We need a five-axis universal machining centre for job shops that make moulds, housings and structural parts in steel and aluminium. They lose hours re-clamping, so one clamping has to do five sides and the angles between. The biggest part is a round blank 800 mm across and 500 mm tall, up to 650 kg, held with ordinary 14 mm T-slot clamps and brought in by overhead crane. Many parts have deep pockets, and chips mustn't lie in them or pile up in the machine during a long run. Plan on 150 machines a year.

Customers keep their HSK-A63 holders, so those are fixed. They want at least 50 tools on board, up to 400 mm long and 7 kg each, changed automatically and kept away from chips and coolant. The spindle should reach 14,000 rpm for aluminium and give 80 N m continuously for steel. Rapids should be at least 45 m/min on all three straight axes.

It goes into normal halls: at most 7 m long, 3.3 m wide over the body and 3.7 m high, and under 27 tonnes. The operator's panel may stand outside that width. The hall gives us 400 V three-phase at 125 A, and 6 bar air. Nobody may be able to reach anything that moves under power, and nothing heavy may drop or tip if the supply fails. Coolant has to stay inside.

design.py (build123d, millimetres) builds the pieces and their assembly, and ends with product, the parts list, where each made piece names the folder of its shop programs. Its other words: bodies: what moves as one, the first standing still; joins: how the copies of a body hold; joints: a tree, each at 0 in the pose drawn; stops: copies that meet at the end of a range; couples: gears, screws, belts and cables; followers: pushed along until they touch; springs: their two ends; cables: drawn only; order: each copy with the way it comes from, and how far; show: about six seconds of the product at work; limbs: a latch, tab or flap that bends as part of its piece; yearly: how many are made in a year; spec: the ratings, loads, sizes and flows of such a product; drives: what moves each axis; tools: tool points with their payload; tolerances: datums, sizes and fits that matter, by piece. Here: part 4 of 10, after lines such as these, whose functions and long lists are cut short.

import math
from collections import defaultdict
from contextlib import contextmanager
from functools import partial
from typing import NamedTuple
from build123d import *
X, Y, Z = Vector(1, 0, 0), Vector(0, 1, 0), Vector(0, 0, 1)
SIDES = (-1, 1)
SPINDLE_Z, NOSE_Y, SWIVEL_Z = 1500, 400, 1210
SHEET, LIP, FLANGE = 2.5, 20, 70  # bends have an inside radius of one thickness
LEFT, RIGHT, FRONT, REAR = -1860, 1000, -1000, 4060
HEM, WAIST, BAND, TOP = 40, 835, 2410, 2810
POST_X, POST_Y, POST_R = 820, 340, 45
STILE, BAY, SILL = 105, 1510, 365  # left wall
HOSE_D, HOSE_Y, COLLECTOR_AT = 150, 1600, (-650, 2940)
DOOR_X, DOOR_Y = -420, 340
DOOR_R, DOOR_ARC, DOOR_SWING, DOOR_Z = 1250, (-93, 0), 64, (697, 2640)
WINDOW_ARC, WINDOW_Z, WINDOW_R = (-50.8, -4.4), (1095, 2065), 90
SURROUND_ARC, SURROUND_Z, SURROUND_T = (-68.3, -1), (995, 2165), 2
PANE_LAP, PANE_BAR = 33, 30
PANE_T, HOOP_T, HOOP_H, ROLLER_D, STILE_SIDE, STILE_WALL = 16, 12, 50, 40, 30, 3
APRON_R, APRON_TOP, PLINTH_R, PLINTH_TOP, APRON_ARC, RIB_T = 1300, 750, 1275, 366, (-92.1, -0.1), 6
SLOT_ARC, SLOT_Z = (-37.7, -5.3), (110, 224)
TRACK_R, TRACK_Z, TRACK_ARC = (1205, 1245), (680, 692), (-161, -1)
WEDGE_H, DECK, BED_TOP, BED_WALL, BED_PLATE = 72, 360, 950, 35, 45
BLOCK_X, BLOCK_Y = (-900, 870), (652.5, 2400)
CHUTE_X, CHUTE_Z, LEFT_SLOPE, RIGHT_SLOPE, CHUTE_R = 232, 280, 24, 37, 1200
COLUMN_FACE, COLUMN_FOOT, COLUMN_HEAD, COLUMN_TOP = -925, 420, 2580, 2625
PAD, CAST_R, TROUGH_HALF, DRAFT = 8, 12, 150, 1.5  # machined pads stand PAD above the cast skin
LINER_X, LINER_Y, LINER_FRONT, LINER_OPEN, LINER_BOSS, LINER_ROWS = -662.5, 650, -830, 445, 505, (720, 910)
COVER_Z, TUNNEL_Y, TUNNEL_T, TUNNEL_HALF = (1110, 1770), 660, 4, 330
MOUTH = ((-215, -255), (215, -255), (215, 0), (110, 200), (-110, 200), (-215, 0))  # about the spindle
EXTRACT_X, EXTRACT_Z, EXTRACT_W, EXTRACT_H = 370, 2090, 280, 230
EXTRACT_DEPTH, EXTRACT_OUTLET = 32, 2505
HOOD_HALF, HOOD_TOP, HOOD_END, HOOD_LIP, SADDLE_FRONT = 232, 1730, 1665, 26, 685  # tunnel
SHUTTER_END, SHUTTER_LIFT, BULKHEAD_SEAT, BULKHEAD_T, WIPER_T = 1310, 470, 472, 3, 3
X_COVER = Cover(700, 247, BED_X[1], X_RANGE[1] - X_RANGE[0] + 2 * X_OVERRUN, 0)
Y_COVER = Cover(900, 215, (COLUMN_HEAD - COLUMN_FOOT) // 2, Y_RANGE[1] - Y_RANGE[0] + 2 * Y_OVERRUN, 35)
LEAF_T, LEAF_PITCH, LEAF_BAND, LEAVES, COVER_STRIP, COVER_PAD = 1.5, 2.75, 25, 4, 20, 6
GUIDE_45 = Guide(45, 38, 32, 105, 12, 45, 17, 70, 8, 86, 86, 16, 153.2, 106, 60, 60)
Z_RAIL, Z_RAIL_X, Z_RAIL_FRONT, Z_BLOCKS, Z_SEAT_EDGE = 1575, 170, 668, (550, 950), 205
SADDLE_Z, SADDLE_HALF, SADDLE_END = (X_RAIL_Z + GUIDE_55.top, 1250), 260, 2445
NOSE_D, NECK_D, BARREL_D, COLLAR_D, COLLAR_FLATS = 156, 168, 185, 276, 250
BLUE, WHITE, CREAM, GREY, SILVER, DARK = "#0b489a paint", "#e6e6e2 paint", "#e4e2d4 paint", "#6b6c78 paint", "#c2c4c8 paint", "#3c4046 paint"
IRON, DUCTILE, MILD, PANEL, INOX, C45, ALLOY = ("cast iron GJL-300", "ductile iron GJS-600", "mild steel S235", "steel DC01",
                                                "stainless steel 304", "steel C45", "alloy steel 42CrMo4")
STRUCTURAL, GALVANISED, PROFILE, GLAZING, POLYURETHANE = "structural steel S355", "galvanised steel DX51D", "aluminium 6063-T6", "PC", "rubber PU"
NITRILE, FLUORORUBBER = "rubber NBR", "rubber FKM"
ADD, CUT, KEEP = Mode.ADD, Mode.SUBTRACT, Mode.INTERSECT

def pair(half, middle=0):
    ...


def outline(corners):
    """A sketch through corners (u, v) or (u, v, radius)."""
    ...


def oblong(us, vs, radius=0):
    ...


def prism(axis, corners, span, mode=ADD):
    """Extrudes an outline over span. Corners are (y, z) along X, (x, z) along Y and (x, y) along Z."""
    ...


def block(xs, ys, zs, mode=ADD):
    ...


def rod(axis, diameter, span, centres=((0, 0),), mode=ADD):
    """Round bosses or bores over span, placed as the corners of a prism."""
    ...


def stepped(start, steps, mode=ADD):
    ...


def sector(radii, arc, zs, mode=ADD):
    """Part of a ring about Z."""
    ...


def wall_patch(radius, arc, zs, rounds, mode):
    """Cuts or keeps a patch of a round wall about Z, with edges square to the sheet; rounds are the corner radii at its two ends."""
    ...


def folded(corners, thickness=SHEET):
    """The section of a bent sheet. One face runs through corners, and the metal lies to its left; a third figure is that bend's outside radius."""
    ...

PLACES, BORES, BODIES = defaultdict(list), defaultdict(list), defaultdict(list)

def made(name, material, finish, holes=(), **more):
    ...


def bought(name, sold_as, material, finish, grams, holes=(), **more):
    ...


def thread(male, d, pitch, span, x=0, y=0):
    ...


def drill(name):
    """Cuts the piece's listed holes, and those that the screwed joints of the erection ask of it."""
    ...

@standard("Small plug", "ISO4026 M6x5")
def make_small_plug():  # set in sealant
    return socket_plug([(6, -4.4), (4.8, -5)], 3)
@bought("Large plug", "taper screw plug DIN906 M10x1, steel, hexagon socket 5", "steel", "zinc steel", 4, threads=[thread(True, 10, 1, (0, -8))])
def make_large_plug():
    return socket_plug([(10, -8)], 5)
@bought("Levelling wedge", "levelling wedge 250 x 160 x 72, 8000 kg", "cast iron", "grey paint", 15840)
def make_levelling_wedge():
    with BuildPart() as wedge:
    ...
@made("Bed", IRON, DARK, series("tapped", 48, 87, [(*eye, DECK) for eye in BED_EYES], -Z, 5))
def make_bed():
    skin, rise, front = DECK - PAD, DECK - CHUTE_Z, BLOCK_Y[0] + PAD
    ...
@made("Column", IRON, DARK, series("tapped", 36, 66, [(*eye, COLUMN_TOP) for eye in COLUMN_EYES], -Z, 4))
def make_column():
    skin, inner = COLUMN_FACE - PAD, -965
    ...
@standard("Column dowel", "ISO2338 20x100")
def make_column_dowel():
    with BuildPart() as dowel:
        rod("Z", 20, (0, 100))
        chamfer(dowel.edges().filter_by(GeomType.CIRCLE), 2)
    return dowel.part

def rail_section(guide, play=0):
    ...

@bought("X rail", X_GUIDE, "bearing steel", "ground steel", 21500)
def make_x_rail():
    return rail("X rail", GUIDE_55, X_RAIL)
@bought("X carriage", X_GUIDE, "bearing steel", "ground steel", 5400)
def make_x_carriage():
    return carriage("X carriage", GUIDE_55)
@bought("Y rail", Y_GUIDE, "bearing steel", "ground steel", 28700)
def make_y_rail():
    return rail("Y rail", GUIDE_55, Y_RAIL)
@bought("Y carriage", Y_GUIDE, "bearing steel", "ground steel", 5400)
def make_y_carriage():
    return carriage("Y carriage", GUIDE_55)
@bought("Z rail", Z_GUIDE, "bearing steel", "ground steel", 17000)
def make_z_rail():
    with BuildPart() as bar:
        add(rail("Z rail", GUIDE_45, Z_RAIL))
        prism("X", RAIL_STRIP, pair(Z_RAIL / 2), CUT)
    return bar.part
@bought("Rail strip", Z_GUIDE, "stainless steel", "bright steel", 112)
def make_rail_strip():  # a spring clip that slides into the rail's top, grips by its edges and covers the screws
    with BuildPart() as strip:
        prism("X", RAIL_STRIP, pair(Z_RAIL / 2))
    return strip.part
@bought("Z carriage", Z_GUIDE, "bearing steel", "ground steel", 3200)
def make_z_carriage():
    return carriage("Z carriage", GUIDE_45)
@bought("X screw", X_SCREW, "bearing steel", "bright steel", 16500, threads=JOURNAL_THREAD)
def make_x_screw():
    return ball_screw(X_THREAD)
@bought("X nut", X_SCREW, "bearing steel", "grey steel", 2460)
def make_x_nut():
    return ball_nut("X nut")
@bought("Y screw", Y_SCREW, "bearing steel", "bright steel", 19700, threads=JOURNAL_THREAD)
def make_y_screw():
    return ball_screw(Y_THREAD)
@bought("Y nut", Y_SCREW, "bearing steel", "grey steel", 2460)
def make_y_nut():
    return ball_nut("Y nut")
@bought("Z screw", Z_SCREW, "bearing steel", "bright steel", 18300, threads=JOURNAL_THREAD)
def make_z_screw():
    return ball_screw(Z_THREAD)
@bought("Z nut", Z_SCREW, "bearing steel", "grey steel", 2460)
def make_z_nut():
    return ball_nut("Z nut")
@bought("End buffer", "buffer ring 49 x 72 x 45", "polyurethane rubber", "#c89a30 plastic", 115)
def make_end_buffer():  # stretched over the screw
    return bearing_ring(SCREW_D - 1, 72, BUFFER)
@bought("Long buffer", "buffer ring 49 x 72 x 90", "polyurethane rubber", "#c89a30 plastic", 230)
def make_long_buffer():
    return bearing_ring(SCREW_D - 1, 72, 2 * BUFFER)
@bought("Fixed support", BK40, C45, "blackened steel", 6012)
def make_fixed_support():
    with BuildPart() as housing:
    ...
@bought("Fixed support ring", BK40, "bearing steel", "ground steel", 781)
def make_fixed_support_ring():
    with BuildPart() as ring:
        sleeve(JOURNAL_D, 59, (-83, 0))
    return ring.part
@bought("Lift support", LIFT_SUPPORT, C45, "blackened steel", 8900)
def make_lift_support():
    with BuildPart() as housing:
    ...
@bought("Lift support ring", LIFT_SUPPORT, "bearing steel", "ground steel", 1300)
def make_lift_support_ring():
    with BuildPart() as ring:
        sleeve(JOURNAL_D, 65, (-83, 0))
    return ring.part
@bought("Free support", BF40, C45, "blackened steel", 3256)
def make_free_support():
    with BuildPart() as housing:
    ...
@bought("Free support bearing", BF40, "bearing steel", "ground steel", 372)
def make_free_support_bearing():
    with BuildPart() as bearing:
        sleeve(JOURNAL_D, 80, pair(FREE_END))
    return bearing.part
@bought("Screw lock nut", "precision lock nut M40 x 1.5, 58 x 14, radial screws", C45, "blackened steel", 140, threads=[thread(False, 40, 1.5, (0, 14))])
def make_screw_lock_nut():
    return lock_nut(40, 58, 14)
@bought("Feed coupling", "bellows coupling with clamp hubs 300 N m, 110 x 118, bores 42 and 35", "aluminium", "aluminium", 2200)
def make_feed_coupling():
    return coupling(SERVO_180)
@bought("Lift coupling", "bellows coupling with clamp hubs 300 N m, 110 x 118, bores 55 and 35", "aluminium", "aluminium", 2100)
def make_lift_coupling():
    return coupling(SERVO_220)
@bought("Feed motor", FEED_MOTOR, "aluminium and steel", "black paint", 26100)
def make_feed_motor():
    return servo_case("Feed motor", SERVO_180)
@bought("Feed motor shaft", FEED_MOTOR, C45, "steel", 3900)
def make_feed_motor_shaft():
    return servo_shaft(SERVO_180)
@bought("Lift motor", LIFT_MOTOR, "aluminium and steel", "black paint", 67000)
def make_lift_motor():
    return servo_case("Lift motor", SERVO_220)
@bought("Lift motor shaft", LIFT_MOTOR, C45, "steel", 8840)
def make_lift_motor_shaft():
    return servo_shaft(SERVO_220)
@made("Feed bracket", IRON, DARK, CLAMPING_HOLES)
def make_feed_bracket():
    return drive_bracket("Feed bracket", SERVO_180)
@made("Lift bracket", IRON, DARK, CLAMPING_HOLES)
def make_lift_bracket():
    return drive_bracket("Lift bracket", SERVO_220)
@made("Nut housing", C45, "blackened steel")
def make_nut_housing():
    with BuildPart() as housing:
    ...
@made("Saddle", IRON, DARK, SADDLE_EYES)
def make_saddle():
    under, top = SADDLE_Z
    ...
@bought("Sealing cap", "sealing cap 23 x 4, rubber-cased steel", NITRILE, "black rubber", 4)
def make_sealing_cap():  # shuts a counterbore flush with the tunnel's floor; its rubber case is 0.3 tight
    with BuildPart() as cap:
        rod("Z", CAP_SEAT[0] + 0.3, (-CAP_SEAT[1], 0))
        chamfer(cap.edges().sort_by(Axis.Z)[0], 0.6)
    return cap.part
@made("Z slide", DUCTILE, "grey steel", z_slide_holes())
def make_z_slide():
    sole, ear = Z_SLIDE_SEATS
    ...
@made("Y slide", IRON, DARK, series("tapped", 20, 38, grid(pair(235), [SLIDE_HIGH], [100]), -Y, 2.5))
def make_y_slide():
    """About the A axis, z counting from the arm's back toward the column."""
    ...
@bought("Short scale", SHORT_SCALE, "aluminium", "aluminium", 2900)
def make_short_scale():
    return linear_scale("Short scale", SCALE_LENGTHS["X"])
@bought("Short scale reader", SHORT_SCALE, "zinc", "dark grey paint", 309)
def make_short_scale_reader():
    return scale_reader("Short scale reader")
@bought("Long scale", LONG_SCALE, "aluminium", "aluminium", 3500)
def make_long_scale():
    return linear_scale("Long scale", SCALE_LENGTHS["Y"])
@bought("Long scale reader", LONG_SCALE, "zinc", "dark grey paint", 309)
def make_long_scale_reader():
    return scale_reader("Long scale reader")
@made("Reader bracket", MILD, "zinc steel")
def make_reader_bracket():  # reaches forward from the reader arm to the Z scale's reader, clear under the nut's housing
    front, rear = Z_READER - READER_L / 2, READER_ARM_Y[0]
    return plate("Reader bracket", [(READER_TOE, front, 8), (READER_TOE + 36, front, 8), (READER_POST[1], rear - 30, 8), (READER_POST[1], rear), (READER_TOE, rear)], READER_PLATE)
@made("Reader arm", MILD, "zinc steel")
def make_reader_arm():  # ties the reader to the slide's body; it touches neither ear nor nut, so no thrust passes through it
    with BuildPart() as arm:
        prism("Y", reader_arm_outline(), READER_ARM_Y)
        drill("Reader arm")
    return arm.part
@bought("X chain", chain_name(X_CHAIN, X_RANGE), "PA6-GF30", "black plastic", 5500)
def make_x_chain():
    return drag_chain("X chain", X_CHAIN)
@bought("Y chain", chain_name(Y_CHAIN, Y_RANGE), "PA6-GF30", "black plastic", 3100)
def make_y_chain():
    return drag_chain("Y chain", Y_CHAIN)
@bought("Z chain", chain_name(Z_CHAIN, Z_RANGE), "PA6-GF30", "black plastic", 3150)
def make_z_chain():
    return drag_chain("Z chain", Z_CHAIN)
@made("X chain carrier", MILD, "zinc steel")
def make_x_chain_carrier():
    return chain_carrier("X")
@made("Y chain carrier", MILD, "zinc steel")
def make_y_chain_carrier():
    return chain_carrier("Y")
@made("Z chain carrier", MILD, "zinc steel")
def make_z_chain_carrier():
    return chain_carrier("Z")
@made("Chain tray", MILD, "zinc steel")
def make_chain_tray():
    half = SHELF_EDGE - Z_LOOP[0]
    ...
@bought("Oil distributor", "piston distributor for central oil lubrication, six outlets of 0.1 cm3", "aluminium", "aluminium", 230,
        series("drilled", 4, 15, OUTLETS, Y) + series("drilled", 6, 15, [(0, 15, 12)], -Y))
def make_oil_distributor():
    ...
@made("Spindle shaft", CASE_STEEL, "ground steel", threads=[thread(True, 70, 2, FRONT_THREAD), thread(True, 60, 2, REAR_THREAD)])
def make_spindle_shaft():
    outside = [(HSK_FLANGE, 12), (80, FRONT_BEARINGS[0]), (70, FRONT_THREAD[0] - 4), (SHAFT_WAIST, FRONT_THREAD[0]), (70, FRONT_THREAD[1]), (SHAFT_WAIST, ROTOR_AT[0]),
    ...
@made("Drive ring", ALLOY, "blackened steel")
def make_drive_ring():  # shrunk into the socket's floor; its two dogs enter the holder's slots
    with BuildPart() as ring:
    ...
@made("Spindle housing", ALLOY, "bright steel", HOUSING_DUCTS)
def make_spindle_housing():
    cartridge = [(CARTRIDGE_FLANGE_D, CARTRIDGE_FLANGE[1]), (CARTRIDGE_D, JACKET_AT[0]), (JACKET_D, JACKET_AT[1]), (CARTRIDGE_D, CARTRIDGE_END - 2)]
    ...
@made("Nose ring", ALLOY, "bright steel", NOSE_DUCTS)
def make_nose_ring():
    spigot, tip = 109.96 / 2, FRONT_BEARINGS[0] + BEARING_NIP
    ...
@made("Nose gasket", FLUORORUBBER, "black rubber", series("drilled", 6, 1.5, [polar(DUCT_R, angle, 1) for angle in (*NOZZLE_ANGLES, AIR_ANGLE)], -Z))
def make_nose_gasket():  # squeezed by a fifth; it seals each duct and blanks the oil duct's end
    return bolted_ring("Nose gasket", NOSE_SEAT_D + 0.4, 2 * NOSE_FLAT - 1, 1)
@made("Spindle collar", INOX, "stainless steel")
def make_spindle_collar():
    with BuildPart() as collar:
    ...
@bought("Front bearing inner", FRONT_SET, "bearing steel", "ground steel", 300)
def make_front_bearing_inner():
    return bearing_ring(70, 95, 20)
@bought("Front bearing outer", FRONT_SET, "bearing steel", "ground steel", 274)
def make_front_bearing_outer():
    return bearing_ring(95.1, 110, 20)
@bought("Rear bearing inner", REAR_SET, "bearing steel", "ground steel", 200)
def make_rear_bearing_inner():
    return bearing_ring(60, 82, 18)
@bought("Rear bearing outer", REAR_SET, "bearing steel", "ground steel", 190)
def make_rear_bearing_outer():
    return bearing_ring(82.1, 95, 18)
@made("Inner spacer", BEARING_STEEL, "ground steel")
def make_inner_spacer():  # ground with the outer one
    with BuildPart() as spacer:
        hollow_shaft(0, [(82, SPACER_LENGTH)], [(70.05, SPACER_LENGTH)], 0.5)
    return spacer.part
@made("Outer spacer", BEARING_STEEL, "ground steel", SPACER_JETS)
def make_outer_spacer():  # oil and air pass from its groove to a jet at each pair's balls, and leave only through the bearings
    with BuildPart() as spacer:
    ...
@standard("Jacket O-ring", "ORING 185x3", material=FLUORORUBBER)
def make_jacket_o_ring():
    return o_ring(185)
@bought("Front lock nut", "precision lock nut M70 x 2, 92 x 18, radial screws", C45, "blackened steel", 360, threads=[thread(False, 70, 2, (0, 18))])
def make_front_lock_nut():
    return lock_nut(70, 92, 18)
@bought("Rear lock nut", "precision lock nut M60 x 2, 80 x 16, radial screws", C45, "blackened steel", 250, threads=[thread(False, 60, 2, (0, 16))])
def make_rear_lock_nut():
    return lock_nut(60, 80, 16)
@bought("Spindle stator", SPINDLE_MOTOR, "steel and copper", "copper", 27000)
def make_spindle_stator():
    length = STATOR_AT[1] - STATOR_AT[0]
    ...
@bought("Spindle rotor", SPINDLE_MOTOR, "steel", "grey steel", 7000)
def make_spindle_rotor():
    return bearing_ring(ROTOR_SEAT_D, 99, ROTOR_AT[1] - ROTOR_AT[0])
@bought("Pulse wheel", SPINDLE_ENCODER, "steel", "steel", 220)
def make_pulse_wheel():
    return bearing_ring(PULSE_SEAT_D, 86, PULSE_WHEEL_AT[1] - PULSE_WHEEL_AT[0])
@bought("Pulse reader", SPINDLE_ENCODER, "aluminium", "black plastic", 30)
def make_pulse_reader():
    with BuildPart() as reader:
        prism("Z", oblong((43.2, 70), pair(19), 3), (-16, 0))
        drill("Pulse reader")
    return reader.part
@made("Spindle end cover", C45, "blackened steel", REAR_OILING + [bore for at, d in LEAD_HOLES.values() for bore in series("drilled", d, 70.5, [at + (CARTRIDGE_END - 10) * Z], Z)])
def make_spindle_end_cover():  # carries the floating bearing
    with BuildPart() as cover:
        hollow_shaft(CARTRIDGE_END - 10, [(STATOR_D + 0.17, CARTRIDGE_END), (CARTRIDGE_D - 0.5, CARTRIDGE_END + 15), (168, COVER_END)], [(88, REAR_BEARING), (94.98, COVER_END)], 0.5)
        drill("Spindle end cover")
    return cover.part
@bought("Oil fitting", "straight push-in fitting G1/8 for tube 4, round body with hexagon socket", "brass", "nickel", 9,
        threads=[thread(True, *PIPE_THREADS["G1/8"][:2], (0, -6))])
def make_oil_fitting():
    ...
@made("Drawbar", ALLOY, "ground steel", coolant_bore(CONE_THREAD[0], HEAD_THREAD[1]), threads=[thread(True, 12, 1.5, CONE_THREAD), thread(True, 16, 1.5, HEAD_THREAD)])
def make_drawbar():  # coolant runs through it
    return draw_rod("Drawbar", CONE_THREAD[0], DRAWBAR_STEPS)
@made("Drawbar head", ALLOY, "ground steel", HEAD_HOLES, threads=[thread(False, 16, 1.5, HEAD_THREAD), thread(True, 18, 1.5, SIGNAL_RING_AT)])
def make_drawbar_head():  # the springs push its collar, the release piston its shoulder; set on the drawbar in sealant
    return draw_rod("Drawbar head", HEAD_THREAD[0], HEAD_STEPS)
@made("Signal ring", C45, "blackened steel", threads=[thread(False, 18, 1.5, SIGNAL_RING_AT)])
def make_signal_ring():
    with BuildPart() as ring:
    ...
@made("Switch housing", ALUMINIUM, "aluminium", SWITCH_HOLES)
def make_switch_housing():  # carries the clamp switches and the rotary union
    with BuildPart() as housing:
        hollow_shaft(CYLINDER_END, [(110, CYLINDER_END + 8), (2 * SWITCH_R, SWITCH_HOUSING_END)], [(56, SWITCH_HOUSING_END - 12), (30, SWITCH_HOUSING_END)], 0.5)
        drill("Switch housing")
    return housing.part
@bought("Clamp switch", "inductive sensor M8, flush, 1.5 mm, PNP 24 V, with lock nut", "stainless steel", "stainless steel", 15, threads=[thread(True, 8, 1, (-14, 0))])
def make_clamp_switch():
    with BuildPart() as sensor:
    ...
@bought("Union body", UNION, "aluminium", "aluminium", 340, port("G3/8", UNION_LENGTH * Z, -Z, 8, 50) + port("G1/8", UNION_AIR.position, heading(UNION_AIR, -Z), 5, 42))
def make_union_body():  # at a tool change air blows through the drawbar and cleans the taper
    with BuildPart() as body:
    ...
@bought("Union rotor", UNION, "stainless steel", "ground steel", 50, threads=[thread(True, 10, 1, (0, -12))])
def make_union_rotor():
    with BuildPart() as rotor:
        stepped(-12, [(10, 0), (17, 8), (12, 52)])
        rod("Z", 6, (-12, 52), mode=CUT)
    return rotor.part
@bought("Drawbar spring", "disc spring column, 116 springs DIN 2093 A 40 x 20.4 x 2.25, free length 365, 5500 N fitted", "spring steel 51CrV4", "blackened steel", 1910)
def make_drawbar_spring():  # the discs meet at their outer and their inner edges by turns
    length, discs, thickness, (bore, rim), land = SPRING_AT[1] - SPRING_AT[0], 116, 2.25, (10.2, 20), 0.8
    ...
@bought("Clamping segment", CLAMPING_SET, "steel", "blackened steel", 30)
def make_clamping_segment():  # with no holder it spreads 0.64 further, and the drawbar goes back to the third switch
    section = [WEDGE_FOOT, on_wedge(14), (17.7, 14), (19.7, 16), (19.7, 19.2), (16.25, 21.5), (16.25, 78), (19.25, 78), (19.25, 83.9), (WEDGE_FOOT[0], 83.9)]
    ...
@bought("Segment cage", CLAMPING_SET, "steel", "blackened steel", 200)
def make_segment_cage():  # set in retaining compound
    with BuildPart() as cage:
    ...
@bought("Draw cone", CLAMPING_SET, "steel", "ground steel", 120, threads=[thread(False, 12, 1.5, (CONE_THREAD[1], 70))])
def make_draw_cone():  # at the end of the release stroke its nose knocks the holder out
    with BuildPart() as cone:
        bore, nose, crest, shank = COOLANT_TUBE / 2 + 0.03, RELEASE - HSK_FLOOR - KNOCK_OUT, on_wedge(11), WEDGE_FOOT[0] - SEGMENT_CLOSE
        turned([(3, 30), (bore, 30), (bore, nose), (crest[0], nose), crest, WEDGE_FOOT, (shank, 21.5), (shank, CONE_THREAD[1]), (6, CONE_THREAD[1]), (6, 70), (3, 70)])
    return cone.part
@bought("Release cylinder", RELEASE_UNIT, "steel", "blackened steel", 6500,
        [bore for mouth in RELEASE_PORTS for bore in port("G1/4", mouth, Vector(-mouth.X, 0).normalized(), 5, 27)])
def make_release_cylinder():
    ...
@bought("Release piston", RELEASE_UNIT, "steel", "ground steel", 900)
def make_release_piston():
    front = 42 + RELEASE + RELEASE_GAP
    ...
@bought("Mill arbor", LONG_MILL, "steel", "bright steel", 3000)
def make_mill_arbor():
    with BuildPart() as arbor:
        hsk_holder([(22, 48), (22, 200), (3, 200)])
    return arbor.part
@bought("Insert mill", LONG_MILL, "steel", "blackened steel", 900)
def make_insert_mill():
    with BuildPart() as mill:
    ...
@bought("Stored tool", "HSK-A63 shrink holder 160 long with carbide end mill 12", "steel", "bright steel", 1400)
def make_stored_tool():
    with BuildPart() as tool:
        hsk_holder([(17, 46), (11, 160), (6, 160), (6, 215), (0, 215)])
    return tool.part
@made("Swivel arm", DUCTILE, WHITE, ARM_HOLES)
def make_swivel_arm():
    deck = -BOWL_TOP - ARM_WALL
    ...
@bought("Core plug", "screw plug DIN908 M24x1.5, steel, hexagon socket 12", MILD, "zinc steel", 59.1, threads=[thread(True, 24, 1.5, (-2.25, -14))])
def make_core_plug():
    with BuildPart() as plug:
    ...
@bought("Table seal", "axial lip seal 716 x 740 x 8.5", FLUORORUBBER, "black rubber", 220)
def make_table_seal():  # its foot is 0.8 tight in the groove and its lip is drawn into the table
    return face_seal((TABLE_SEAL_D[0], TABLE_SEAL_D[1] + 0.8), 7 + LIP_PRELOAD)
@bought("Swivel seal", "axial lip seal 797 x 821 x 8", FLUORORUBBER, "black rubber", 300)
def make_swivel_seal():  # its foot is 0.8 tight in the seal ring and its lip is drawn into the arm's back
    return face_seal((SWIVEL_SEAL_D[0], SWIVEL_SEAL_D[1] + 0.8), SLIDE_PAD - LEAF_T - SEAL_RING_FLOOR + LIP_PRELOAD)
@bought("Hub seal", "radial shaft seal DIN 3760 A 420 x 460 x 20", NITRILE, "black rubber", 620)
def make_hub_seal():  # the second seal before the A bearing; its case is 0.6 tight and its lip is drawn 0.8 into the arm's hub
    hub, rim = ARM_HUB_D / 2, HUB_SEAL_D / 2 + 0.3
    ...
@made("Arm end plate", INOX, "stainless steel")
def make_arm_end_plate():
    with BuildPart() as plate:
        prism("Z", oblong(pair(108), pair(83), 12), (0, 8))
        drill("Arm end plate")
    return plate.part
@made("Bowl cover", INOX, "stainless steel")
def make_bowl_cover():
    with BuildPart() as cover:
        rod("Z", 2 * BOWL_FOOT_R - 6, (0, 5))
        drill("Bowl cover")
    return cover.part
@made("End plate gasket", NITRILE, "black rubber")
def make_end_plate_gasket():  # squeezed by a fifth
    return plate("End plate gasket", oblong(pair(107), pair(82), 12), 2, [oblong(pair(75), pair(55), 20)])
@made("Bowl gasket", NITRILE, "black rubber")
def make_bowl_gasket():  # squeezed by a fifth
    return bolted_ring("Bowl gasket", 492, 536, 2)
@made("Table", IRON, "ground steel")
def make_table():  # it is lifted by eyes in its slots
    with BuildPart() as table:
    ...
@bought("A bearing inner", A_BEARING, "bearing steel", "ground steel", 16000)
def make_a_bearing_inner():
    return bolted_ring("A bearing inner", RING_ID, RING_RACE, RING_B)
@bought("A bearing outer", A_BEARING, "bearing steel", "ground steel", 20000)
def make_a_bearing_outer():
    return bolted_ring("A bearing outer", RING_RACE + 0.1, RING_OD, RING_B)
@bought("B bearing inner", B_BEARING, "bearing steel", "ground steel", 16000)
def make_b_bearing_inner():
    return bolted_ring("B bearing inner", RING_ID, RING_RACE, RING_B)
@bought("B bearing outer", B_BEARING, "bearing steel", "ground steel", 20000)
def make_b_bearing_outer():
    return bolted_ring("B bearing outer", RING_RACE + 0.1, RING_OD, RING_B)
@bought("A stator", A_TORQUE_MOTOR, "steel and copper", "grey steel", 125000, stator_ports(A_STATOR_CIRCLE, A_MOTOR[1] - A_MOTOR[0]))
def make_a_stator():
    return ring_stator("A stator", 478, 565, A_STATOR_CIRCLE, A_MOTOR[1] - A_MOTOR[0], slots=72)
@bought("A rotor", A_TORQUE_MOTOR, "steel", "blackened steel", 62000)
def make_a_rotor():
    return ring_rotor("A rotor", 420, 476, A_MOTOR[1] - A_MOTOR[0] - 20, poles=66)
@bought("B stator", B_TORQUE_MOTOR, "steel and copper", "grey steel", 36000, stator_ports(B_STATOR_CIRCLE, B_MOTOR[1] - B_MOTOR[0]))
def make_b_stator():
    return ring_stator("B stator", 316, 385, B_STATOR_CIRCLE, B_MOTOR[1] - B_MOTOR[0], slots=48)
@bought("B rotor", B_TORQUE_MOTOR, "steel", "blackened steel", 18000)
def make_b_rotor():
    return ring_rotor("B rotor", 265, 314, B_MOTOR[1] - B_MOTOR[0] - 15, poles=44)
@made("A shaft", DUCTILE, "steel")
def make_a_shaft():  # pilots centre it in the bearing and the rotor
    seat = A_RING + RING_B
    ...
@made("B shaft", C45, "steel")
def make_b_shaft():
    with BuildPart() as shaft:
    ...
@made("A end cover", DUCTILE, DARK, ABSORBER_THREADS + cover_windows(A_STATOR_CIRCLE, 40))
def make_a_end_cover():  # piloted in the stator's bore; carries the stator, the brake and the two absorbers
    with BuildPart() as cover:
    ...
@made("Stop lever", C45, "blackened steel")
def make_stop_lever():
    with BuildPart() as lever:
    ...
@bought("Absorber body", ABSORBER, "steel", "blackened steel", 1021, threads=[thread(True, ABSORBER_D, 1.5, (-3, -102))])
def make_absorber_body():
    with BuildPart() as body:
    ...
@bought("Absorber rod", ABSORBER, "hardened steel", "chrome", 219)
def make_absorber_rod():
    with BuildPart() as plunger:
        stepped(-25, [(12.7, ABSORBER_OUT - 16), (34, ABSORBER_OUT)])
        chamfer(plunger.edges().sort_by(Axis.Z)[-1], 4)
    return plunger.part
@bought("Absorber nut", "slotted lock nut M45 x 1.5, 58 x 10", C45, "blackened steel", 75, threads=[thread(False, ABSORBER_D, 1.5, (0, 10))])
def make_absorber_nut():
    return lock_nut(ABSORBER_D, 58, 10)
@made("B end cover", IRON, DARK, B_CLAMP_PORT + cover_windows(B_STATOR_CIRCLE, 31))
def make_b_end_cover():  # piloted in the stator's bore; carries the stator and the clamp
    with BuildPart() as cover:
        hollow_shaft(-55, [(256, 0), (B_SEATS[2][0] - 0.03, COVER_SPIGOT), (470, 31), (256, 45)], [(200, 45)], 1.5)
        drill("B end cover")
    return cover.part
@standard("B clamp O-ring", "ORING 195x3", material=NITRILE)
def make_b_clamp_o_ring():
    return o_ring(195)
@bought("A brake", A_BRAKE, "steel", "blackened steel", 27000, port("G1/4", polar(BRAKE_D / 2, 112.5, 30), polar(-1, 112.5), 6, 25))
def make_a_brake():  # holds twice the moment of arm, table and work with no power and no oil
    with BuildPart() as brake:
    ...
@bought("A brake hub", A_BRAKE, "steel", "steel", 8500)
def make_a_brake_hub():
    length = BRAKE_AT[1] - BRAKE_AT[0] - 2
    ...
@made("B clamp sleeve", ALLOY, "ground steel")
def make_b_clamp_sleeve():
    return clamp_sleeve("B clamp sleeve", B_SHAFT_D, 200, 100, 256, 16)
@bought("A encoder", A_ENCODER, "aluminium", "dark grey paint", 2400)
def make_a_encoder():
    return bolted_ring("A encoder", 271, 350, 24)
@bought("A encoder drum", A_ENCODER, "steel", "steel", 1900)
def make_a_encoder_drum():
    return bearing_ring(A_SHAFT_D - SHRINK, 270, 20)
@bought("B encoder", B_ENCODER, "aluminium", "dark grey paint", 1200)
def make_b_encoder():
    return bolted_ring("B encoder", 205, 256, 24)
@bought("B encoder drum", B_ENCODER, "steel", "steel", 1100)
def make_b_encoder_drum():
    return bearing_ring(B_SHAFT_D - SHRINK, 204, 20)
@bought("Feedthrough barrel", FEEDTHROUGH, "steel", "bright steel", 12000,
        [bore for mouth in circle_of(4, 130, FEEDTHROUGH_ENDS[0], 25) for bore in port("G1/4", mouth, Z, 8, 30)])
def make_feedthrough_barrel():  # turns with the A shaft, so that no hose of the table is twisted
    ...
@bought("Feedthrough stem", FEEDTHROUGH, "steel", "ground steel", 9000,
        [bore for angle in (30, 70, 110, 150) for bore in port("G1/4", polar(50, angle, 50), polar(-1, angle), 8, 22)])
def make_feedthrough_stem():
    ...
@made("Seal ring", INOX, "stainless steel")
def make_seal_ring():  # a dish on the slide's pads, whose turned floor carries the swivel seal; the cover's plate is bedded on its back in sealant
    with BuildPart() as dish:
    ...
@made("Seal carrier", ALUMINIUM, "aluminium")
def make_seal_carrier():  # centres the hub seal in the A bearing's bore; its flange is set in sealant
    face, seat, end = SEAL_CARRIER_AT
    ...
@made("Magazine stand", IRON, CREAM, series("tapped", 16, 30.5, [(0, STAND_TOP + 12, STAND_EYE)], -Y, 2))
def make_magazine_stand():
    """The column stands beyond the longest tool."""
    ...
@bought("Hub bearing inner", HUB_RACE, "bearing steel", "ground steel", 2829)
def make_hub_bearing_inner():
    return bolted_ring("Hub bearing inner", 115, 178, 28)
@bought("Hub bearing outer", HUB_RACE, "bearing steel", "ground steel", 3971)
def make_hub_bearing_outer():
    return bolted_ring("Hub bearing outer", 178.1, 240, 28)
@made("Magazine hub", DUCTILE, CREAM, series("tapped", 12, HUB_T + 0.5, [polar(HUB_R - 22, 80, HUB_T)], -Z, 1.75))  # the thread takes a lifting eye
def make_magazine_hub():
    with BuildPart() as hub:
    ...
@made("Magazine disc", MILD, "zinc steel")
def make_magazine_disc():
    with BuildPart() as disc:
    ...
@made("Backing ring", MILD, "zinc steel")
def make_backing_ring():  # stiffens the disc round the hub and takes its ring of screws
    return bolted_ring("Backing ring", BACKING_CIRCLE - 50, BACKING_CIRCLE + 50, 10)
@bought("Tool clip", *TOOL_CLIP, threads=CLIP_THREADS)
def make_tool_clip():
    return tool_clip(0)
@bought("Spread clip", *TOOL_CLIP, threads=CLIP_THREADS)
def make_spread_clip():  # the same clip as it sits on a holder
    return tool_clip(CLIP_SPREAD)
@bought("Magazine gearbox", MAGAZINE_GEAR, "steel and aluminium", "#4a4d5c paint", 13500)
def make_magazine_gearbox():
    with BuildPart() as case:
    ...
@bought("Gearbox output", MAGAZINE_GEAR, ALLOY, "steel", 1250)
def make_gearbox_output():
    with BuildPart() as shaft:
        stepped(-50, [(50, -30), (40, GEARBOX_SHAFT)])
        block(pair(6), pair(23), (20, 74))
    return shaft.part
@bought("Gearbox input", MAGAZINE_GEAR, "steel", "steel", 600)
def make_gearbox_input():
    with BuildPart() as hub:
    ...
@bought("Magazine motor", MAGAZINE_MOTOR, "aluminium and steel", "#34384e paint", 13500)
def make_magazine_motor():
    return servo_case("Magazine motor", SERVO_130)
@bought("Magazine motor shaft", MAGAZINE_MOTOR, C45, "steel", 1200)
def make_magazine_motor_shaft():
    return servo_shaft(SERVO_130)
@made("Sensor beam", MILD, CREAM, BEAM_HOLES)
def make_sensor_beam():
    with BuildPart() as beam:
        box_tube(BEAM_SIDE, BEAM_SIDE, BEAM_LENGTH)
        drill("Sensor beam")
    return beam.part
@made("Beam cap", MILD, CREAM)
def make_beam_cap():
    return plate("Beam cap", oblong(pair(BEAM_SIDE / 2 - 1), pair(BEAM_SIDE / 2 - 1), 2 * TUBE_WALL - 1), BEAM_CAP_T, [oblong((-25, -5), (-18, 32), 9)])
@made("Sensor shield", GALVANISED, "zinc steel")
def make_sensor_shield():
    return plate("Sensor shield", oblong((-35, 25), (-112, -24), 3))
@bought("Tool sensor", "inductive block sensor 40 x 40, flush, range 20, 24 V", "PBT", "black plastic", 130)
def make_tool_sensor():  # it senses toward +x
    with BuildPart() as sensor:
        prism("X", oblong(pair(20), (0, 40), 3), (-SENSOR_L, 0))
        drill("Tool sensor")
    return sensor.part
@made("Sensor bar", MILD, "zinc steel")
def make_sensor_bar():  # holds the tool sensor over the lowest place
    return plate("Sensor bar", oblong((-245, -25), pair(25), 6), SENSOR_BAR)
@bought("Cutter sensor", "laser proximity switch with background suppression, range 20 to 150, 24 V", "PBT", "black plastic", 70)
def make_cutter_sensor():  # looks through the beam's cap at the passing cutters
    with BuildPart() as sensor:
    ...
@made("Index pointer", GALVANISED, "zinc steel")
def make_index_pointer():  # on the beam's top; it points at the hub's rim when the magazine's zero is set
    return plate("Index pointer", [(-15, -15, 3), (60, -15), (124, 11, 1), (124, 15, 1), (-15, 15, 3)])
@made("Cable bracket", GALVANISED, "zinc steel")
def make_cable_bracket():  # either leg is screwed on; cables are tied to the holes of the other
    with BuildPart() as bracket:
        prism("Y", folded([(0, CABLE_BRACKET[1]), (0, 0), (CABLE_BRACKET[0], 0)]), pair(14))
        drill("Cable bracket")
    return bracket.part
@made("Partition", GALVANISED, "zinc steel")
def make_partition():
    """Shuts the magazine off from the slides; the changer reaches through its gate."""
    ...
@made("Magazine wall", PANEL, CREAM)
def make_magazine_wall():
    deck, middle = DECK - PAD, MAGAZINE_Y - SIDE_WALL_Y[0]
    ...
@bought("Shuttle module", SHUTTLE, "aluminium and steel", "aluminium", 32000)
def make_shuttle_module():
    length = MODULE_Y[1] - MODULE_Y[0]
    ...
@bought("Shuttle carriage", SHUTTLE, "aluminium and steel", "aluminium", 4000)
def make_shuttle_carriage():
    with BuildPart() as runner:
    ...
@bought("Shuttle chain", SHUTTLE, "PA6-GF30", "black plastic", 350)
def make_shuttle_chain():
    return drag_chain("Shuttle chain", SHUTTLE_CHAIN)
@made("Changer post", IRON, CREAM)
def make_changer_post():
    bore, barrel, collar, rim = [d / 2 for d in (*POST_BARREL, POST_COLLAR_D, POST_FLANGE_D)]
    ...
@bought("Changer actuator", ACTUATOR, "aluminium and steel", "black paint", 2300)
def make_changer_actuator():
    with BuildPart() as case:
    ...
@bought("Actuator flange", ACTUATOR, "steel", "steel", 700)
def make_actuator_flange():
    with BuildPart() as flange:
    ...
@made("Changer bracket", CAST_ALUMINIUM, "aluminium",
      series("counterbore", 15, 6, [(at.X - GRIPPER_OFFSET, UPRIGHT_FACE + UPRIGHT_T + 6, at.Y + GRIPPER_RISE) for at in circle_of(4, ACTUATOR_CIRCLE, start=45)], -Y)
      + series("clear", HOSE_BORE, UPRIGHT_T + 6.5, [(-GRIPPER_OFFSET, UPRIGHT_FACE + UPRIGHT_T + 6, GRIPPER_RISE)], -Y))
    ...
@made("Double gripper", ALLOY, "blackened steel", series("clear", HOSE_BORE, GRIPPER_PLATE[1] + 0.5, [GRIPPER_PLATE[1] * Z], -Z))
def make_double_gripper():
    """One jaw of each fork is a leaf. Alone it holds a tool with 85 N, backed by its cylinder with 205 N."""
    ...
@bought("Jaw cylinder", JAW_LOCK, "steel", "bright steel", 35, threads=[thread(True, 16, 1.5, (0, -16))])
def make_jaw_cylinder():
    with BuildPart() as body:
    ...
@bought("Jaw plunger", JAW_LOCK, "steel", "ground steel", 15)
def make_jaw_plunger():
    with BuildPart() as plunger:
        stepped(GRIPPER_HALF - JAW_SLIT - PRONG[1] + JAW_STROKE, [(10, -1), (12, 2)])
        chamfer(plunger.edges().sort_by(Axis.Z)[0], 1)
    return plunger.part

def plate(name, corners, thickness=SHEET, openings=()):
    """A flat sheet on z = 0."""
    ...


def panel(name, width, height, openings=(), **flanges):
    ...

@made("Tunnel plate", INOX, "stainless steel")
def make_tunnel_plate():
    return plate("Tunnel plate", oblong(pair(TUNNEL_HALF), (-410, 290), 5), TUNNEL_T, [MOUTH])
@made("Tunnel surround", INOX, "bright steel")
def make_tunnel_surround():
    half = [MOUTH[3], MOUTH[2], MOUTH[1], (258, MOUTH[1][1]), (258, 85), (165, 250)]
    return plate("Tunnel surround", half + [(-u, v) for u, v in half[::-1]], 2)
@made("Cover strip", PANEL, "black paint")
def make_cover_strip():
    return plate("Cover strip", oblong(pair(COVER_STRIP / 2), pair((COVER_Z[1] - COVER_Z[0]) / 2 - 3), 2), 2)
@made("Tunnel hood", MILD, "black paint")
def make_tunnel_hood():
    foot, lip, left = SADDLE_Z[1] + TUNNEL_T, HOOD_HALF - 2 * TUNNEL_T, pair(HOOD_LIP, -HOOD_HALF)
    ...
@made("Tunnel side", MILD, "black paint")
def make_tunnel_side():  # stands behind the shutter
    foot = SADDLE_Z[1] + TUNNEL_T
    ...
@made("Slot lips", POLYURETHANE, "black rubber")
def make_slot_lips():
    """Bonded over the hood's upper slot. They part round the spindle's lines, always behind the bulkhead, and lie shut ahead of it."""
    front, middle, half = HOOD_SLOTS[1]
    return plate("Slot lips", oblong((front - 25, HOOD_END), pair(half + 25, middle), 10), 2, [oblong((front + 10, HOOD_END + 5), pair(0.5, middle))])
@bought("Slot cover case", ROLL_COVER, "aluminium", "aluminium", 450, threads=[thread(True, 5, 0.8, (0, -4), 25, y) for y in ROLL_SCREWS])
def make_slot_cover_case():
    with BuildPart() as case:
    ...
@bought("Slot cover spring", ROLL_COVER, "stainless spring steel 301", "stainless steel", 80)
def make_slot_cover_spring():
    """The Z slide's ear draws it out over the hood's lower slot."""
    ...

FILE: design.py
@made("Tunnel bulkhead", MILD, "black paint")
def make_tunnel_bulkhead():
    """Travels with the Z slide and shuts the tunnel behind the spindle."""
    floor, gap, faces = SADDLE_Z[1] - SPINDLE_Z, 3, (0, BULKHEAD_T)
    with BuildPart() as barrel:
        rod("Z", COLLAR_D + 2 * gap, faces)
        block(pair(COLLAR_D), (-166, 0), faces)
        block(pair(COLLAR_FLATS / 2 + gap), pair(COLLAR_D), faces, KEEP)
    with BuildPart() as bulkhead:
        prism("Z", oblong(pair(HOOD_HALF - TUNNEL_T - gap / 2), (floor + PAD, HOOD_TOP - SPINDLE_Z - TUNNEL_T - gap / 2), TUNNEL_T), faces)
        add(barrel.part, mode=CUT)
        for x in pair(Z_RAIL_X):
            block(pair(GUIDE_45.width / 2 + gap, x), (floor, floor + GUIDE_45.height + gap), faces, CUT)
        drill("Tunnel bulkhead")
    return bulkhead.part


@made("Rail wiper", POLYURETHANE, "#5c4c24 plastic")
def make_rail_wiper():
    """Bonded to the bulkhead; it is drawn 0.3 into the floor, and sweeps floor and Z rails toward the mouth."""
    floor, faces = SADDLE_Z[1] - SPINDLE_Z, (0, WIPER_T)
    with BuildPart() as wiper:
        prism("Z", oblong(pair(HOOD_HALF - TUNNEL_T), (floor - 0.3, floor + 80), 1), faces)
        for x in pair(Z_RAIL_X):
            prism("Z", [(x + u, floor + v) for u, v in rail_section(GUIDE_45)], faces, CUT)
            block(pair(GUIDE_45.width / 2, x), pair(1, floor), faces, CUT)
        block((-Z_SEAT_EDGE, -Z_RAIL_X), (floor - 1, floor + GUIDE_45.gap - 2), faces, CUT)  # the datum shoulder
    return wiper.part


SHUTTER_CYLINDER = "guided rodless air cylinder 25, stroke 470, with reed switches"
SLIDER_FACE = 37
SHUTTER_AT = Pos(HOOD_HALF - SHEET - SLIDER_FACE, (SADDLE_FRONT + SHUTTER_END) / 2, HOOD_TOP)


@bought("Shutter cylinder", SHUTTER_CYLINDER, "aluminium", "aluminium", 2600)
def make_shutter_cylinder():
    with BuildPart() as barrel:
        block(pair(25), pair(45), (0, 8))
        block(pair(25), pair(25), (0, SHUTTER_LIFT + 160))
        block((5, 20), pair(18), (30, SHUTTER_LIFT + 130), CUT)
        block((20, 25), pair(8), (30, SHUTTER_LIFT + 130), CUT)
        drill("Shutter cylinder")
    return barrel.part

@bought("Shutter slider", SHUTTER_CYLINDER, "aluminium", "aluminium", 400)
def make_shutter_slider():
    with BuildPart() as slider:
        for xs, half in (((5.05, 19.95), 17.95), ((15, 27), 7), ((26, SLIDER_FACE), 30)):
            block(xs, pair(half), (30, 130))
        drill("Shutter slider")
    return slider.part


@made("Shutter", INOX, "stainless steel")
def make_shutter():  # shuts the tunnel off from the changer
    edge = (SHUTTER_END - SADDLE_FRONT) / 2 - SHEET
    half = [(edge, SADDLE_Z[1] - HOOD_TOP + 4, 5), (edge, 10, 5), (60, 40, 20), (40, 130, 5)]
    return plate("Shutter", half + [(-u, v, r) for u, v, r in half[::-1]])


def cover_plate(cover, layer, window=True):
    """A plate of a telescopic cover, travelling along Y. Layer 0 goes with the slide and has its face on z = 0; the last one stands still."""
    spread, face = layer * cover.travel / 2 / LEAVES, -layer * LEAF_PITCH
    inner, outer = cover.window + spread, cover.reach - cover.travel / 2 + spread
    block(pair(cover.width / 2), pair(outer), (face - LEAF_T, face))
    if window:
        block(pair(cover.width / 2 - LEAF_BAND), pair(inner), (face - LEAF_T, face), CUT)
    if cover.bead_pitch:
        with Locations(*[(0, side * (outer - k * cover.bead_pitch), face) for side in SIDES for k in range(1, 10 if window else 4)]):
            Box(cover.width - 2 * LEAF_BAND, 4, LEAF_T, mode=CUT)


def cover_leaf(cover, layer):
    with BuildPart() as leaf:
        cover_plate(cover, layer)
    return leaf.part


def cover_frame(name, cover):
    """The last plate, with two grooved guides and a flange at each end."""
    back, half = -LEAVES * LEAF_PITCH, cover.width / 2
    with BuildPart() as guides:
        cover_plate(cover, LEAVES)
        for side in SIDES:
            block(pair(6, side * half), pair(cover.reach), (back - LEAF_T, -LEAF_T - 0.1))
            block(pair(half), (side * cover.reach, side * (cover.reach - SHEET)), (back - 19, back))
        for layer in range(1, LEAVES):
            block(pair(half + 0.1), pair(cover.reach), pair(LEAF_T / 2 + 0.1, -layer * LEAF_PITCH - LEAF_T / 2), CUT)
        drill(name)
    return guides.part


X_TELESCOPE, Y_TELESCOPE = [f"flat telescopic way cover with scissors and guide frame, {cover.width} x {2 * cover.reach}" for cover in (X_COVER, Y_COVER)]
PALE = "#dde2e8 paint"


@bought("X cover frame", X_TELESCOPE, INOX, PALE, 8300)
def make_x_cover_frame():
    return cover_frame("X cover frame", X_COVER)


@bought("X cover long leaf", X_TELESCOPE, INOX, PALE, 4800)
def make_x_cover_long_leaf():
    return cover_leaf(X_COVER, 3)


@bought("X cover middle leaf", X_TELESCOPE, INOX, PALE, 4700)
def make_x_cover_middle_leaf():
    return cover_leaf(X_COVER, 2)


@bought("X cover short leaf", X_TELESCOPE, INOX, PALE, 4600)
def make_x_cover_short_leaf():
    return cover_leaf(X_COVER, 1)


@bought("X cover head", X_TELESCOPE, INOX, PALE, 17000)
def make_x_cover_head():
    with BuildPart() as head:
        cover_plate(X_COVER, 0, window=False)
        block(pair(X_COVER.width / 2 - LEAF_BAND), pair(TUNNEL_HALF - COVER_STRIP), (0, COVER_PAD))
        prism("Z", [(sum(COVER_Z) / 2 - SPINDLE_Z - high, across) for across, high in MOUTH], (-LEAF_T, COVER_PAD), CUT)
        drill("X cover head")
    return head.part


@bought("Y cover frame", Y_TELESCOPE, INOX, "stainless steel", 11400)
def make_y_cover_frame():
    return cover_frame("Y cover frame", Y_COVER)


@bought("Y cover long leaf", Y_TELESCOPE, INOX, "stainless steel", 7300)
def make_y_cover_long_leaf():
    return cover_leaf(Y_COVER, 3)


@bought("Y cover middle leaf", Y_TELESCOPE, INOX, "stainless steel", 7100)
def make_y_cover_middle_leaf():
    return cover_leaf(Y_COVER, 2)


@bought("Y cover short leaf", Y_TELESCOPE, INOX, "stainless steel", 6900)
def make_y_cover_short_leaf():
    return cover_leaf(Y_COVER, 1)


@bought("Y cover head", Y_TELESCOPE, INOX, "stainless steel", 9400)
def make_y_cover_head():
    with BuildPart() as head:
        cover_plate(Y_COVER, 0, window=False)
        rod("Z", 2 * Y_COVER.window, (-LEAF_T, 0), mode=CUT)
        drill("Y cover head")
    return head.part


WALL_X = (LINER_X + SHEET, 850)
EXTRACT = oblong(pair(EXTRACT_W / 2 + 3, EXTRACT_X), pair(EXTRACT_H / 2 + 3, EXTRACT_Z))
LINER_Z, SIDE_LINER_Y = (COLUMN_FOOT, COLUMN_TOP), 365


@made("Upper liner", INOX, "stainless steel")
def make_upper_liner():
    return plate("Upper liner", oblong(WALL_X, (COVER_Z[1], TOP - 5), 3), openings=[EXTRACT])


LEDGE_Z, LEDGE_BACK = (1056, 1078), TUNNEL_Y + COVER_PAD + LEAVES * LEAF_PITCH + LEAF_T + 0.5


@made("Lower liner", INOX, "stainless steel")
def make_lower_liner():  # it slopes back under the X cover and rises behind it, so that what runs off the cover stays in the work area
    with BuildPart() as liner:
        prism("X", folded([(LEDGE_BACK, COVER_Z[0]), (LEDGE_BACK, LEDGE_Z[1]), (LINER_Y, LEDGE_Z[0]), (LINER_Y, SILL)]), WALL_X)
        drill("Lower liner")
    return liner.part


@made("Drip rail", INOX, "stainless steel")
def make_drip_rail():
    with BuildPart() as drip:
        prism("X", folded([(22, 0), (22, 50), (0, 75), (0, 105)][::-1], 2), (0, 1410))
        drill("Drip rail")
    return drip.part

@bought("Extraction hood", "flat mist extraction duct 600 x 32 with inlet 280 x 230 and spigot 150", INOX, "stainless steel", 9500)
def make_extraction_hood():  # it lies flat behind the liner until it is above the raised shutter
    w, h, outlet = EXTRACT_W / 2, EXTRACT_H / 2, EXTRACT_OUTLET - EXTRACT_Z
    with BuildPart() as hood:
        for wall, mode in ((0, ADD), (1.5, CUT)):
            prism("X", [(wall - h - 45, -2 * wall), (wall - h - 45, wall - EXTRACT_DEPTH), (outlet - 150, wall - EXTRACT_DEPTH), (outlet - 90, wall - 90),
                        (outlet + 90 - wall, wall - 90), (outlet + 90 - wall, -2 * wall)], pair(300 - wall), mode)
        rod("Z", HOSE_D, (-140, -90), [(0, outlet)])
        rod("Z", HOSE_D - 4, (-140, -80), [(0, outlet)], CUT)
        block(pair(w), pair(h), (-3, 0), CUT)
        rod("Z", 12, (-10, 0), [bore.at for bore in BORES["Extraction hood"]])  # weld nuts
        drill("Extraction hood")
    return hood.part


@made("Extraction frame", INOX, "stainless steel")
def make_extraction_frame():
    w, h = EXTRACT_W / 2, EXTRACT_H / 2
    return plate("Extraction frame", oblong(pair(w + 42), pair(h + 42), 6), 3, [oblong(pair(w), pair(h), 3)])


LAP_X, LAP_Y, LAP_FOOT = (-500, -370), -856, APRON_TOP - 50


@made("Front liner", INOX, "stainless steel")
def make_front_liner():  # its wing laps the work door's trailing edge on the inside and drips within the splash wall
    wing = Vector(LAP_X[0] - LINER_X, LAP_Y - LINER_FRONT)
    with BuildPart() as liner:
        prism("Z", folded([(LINER_X, -LINER_OPEN), (LINER_X, LINER_FRONT), *[(x, LAP_Y) for x in LAP_X], (LAP_X[1], LAP_Y + LIP)]), LINER_Z)
        with BuildSketch(Plane((LINER_X, LINER_FRONT, 0), x_dir=wing, z_dir=wing.cross(Z))) as notch:
            add(outline(oblong((LIP, 400), (0, LAP_FOOT), 10)))
        extrude(notch.sketch, 100, both=True, mode=CUT)
        drill("Front liner")
    return liner.part


@bought("Lap seal", "self-adhesive hollow D sealing profile 24 x 23, NBR, 1.82 m", NITRILE, "black rubber", 370)
def make_lap_seal():  # the stile of the shut door squeezes it by a tenth
    with BuildPart() as seal:
        for wall, mode in ((0, ADD), (3, CUT)):
            half, high = 12 - wall, 23 - wall
            prism("Z", [(-half, -wall), (-half, -high, half - 1), (half, -high, half - 1), (half, -wall)], (APRON_TOP + 15, DOOR_Z[1] - HOOP_H - 5), mode)
    return seal.part


@made("Corner liner", INOX, "stainless steel")
def make_corner_liner():
    return panel("Corner liner", LINER_Y - LINER_OPEN, LINER_Z[1] - LINER_Z[0], left=32, right=0, bottom=0, top=0)


SHIELD_T, SHIELD_Y, SHIELD_Z = 2, (575, LINER_Y - 6), (745, 800, 1665)


@made("Corner shield", INOX, "stainless steel")
def make_corner_shield():  # takes the chips at the cutter's height; its foot throws them off the wall
    tip, knee, top = SHIELD_Z
    with BuildPart() as shield:
        prism("Y", folded([(WALL_X[0], top), (WALL_X[0], knee), (WALL_X[0] + 32, tip)], SHIELD_T), SHIELD_Y)
        drill("Corner shield")
    return shield.part


STIFFENER_Y, STIFFENER_SCREWS = 600, range(880, 2000, 350)


@made("Liner stiffener", INOX, "stainless steel")
def make_liner_stiffener():  # behind the corner liner
    return plate("Liner stiffener", oblong(pair(15), (STIFFENER_SCREWS[0] - 100, STIFFENER_SCREWS[-1] + 100), 3), 5)


@made("Side liner", INOX, "stainless steel")
def make_side_liner():
    return panel("Side liner", LINER_Y - SIDE_LINER_Y, DOOR_Z[1] - SILL, left=0, right=32, bottom=0, top=0)


@bought("Work lamp", "LED machine lamp 24 V 24 W, IP68, 360 long", "aluminium and glass", "white plastic", 900)
def make_work_lamp():
    with BuildPart() as lamp:
        prism("Z", oblong(pair(30), pair(180), 8), (0, 5))
        prism("Y", [(-30, 0), (30, 0), (30, 45, 25), (-30, 45, 25)], pair(155))
        drill("Work lamp")
    return lamp.part


@bought("Flushing nozzle", "flat fan nozzle M20 x 1, 40 L/min, with hose tail", "brass", "brass", 70, threads=[thread(True, 20, 1, (0, -8))])
def make_flushing_nozzle():  # washes the flatter chute
    with BuildPart() as nozzle:
        with BuildSketch():
            RegularPolygon(13.5, 6, major_radius=False)
        extrude(amount=8)
        stepped(-20, [(14, -8), (20, 22)])
        rod("Z", 9, (-20, 18), mode=CUT)
        block(pair(10), (-10, 0), (15, 18), CUT)
    return nozzle.part


def chute_frame(side, slope):
    return Pos(side * CHUTE_X, 0, CHUTE_Z) * Rot(0, -side * slope, 0)


def chute(name, side, slope, reach):
    """A sloping sheet whose front edge follows the splash wall."""
    stretch = 1 / math.cos(math.radians(slope))
    with BuildPart() as sheet:
        with BuildSketch():
            with Locations(((DOOR_X - side * CHUTE_X) * stretch, DOOR_Y)):
                Ellipse(CHUTE_R * stretch, CHUTE_R)
                Rectangle(2 * CHUTE_R * stretch, CHUTE_R, align=(Align.CENTER, Align.MIN))
            add(outline(oblong(pair(reach), (DOOR_Y + 5, LINER_Y))))
        extrude(amount=SHEET)
        block((0, side * reach), (FRONT, LINER_Y - 4), (0, SHEET), KEEP)
        block((-reach, 25 - reach), (FRONT, LINER_FRONT + 6), (0, SHEET), CUT)  # clear of the front liner's lip
        drill(name)
    return sheet.part


@made("Left chute", INOX, "stainless steel")
def make_left_chute():
    return chute("Left chute", -1, LEFT_SLOPE, 466)


@made("Right chute", INOX, "stainless steel")
def make_right_chute():
    return chute("Right chute", 1, RIGHT_SLOPE, 730)


# ---------------------------------------------------------------- Round front, about the door's centre

def curved(name, outer, thickness, arc, zs):
    """A rolled sheet or bar, or a flat segment of a ring."""
    with BuildPart() as piece:
        sector((outer - thickness, outer), arc, zs)
        drill(name)
    return piece.part


@made("Plinth", PANEL, BLUE)
def make_plinth():
    with BuildPart() as plinth:
        sector((PLINTH_R - SHEET, PLINTH_R), APRON_ARC, (HEM, PLINTH_TOP))
        wall_patch(PLINTH_R, SLOT_ARC, SLOT_Z, (55, 55), CUT)
    return plinth.part


@made("Slot pan", PANEL, "black paint")
def make_slot_pan():  # the floor of the console arm's recess
    with BuildPart() as pan:
        rod("Z", 2 * (PLINTH_R - SHEET), (0, SHEET))
        block((930, PLINTH_R), (-PLINTH_R, -5), (0, SHEET), KEEP)
    return pan.part


@made("Plinth rib", MILD, BLUE)
def make_plinth_rib():
    return curved("Plinth rib", PLINTH_R - SHEET, 22, APRON_ARC, (DECK, PLINTH_TOP))


@made("Apron", PANEL, WHITE)
def make_apron():
    return curved("Apron", APRON_R, SHEET, APRON_ARC, (PLINTH_TOP, APRON_TOP))


@made("Apron rib", MILD, WHITE)
def make_apron_rib():
    return curved("Apron rib", APRON_R - SHEET, 47, APRON_ARC, (PLINTH_TOP, PLINTH_TOP + RIB_T))


@made("Apron ledge", MILD, WHITE)
def make_apron_ledge():
    return curved("Apron ledge", APRON_R - SHEET, 42, APRON_ARC, (APRON_TOP - RIB_T, APRON_TOP))


@made("Door track", STRUCTURAL, DARK)
def make_door_track():
    return curved("Door track", TRACK_R[1], TRACK_R[1] - TRACK_R[0], TRACK_ARC, TRACK_Z)


@made("Track leg", MILD, DARK)
def make_track_leg():
    high = TRACK_Z[0] - DECK
    with BuildPart() as leg:
        prism("Z", folded([(20, high), (-30, high, 15), (-30, 0, 15), (20, 0)], 6), pair(18))
        drill("Track leg")
    return leg.part


@made("Splash wall", INOX, "stainless steel")
def make_splash_wall():
    return curved("Splash wall", TRACK_R[0], SHEET, (-100, -0.5), (DECK + 2, APRON_TOP + 10))


@bought("Deck seal", "sealing strip 6 x 30, NBR, bedded in sealant, 2.6 m", NITRILE, "black rubber", 600)
def make_deck_seal():
    """A kerb from the column's foot to the bed's block: what passes door, wall or chutes runs over the deck into the conveyor."""
    rim, zs, wall, side = (DOOR_R - 5.5, DOOR_R + 0.5), (DECK, DECK + 30), LINER_X - DOOR_X, POST_X - SHEET - DOOR_X
    edge, pad = (math.sqrt(radius ** 2 - wall ** 2) for radius in (rim[1] - 2, CHUTE_R - 15))
    with BuildPart() as strip:
        sector(rim, (-101.1, -0.3), zs)
        block((wall, wall + 6), (-edge, -pad), zs)
        block((side - 14, rim[1]), (-12, -6), zs)
        block((side - 14, side - 8), (-12, 0), zs)
        block((side - 14, side), (0, LINER_Y - SHEET - DOOR_Y), (DECK - PAD, zs[1]))
        block((side - 14, side), (0, BLOCK_Y[0] + PAD - DOOR_Y), (DECK - PAD, SILL))
    return strip.part


@made("Door stop", MILD, "blackened steel")
def make_door_stop():
    with BuildPart() as stop:
        block((-50, 0), (0, 40), (-18, 22))
        drill("Door stop")
    return stop.part


DOOR_INSIDE = DOOR_R - SHEET


@made("Door shell", PANEL, WHITE)
def make_door_shell():
    with BuildPart() as shell:
        sector((DOOR_INSIDE, DOOR_R), DOOR_ARC, DOOR_Z)
        wall_patch(DOOR_R, WINDOW_ARC, WINDOW_Z, (WINDOW_R, 10), CUT)
        drill("Door shell")
    return shell.part


@made("Window frame", PANEL, SILVER)
def make_window_frame():  # doubles the shell round the pane
    with BuildPart() as surround:
        sector((DOOR_R, DOOR_R + SURROUND_T), DOOR_ARC, DOOR_Z)
        wall_patch(DOOR_R, SURROUND_ARC, SURROUND_Z, (WINDOW_R, 5), KEEP)
        wall_patch(DOOR_R, WINDOW_ARC, WINDOW_Z, (WINDOW_R, 10), CUT)
        drill("Window frame")
    return surround.part


PANE_ARC, PANE_Z = (WINDOW_ARC[0] - 1.5, WINDOW_ARC[1] + 1.5), (WINDOW_Z[0] - PANE_LAP, WINDOW_Z[1] + PANE_LAP)


@bought("Door pane", "curved machine safety pane, 12 polycarbonate behind 4 glass, edges sealed, 1070 x 1036", "glass", "clear", 27000)
def make_door_pane():
    return curved("Door pane", DOOR_INSIDE, PANE_T, PANE_ARC, PANE_Z)


@made("Pane bar", MILD, WHITE)
def make_pane_bar():  # the pane lies between two of them
    return curved("Pane bar", DOOR_INSIDE, PANE_T, WINDOW_ARC, pair(PANE_BAR / 2))
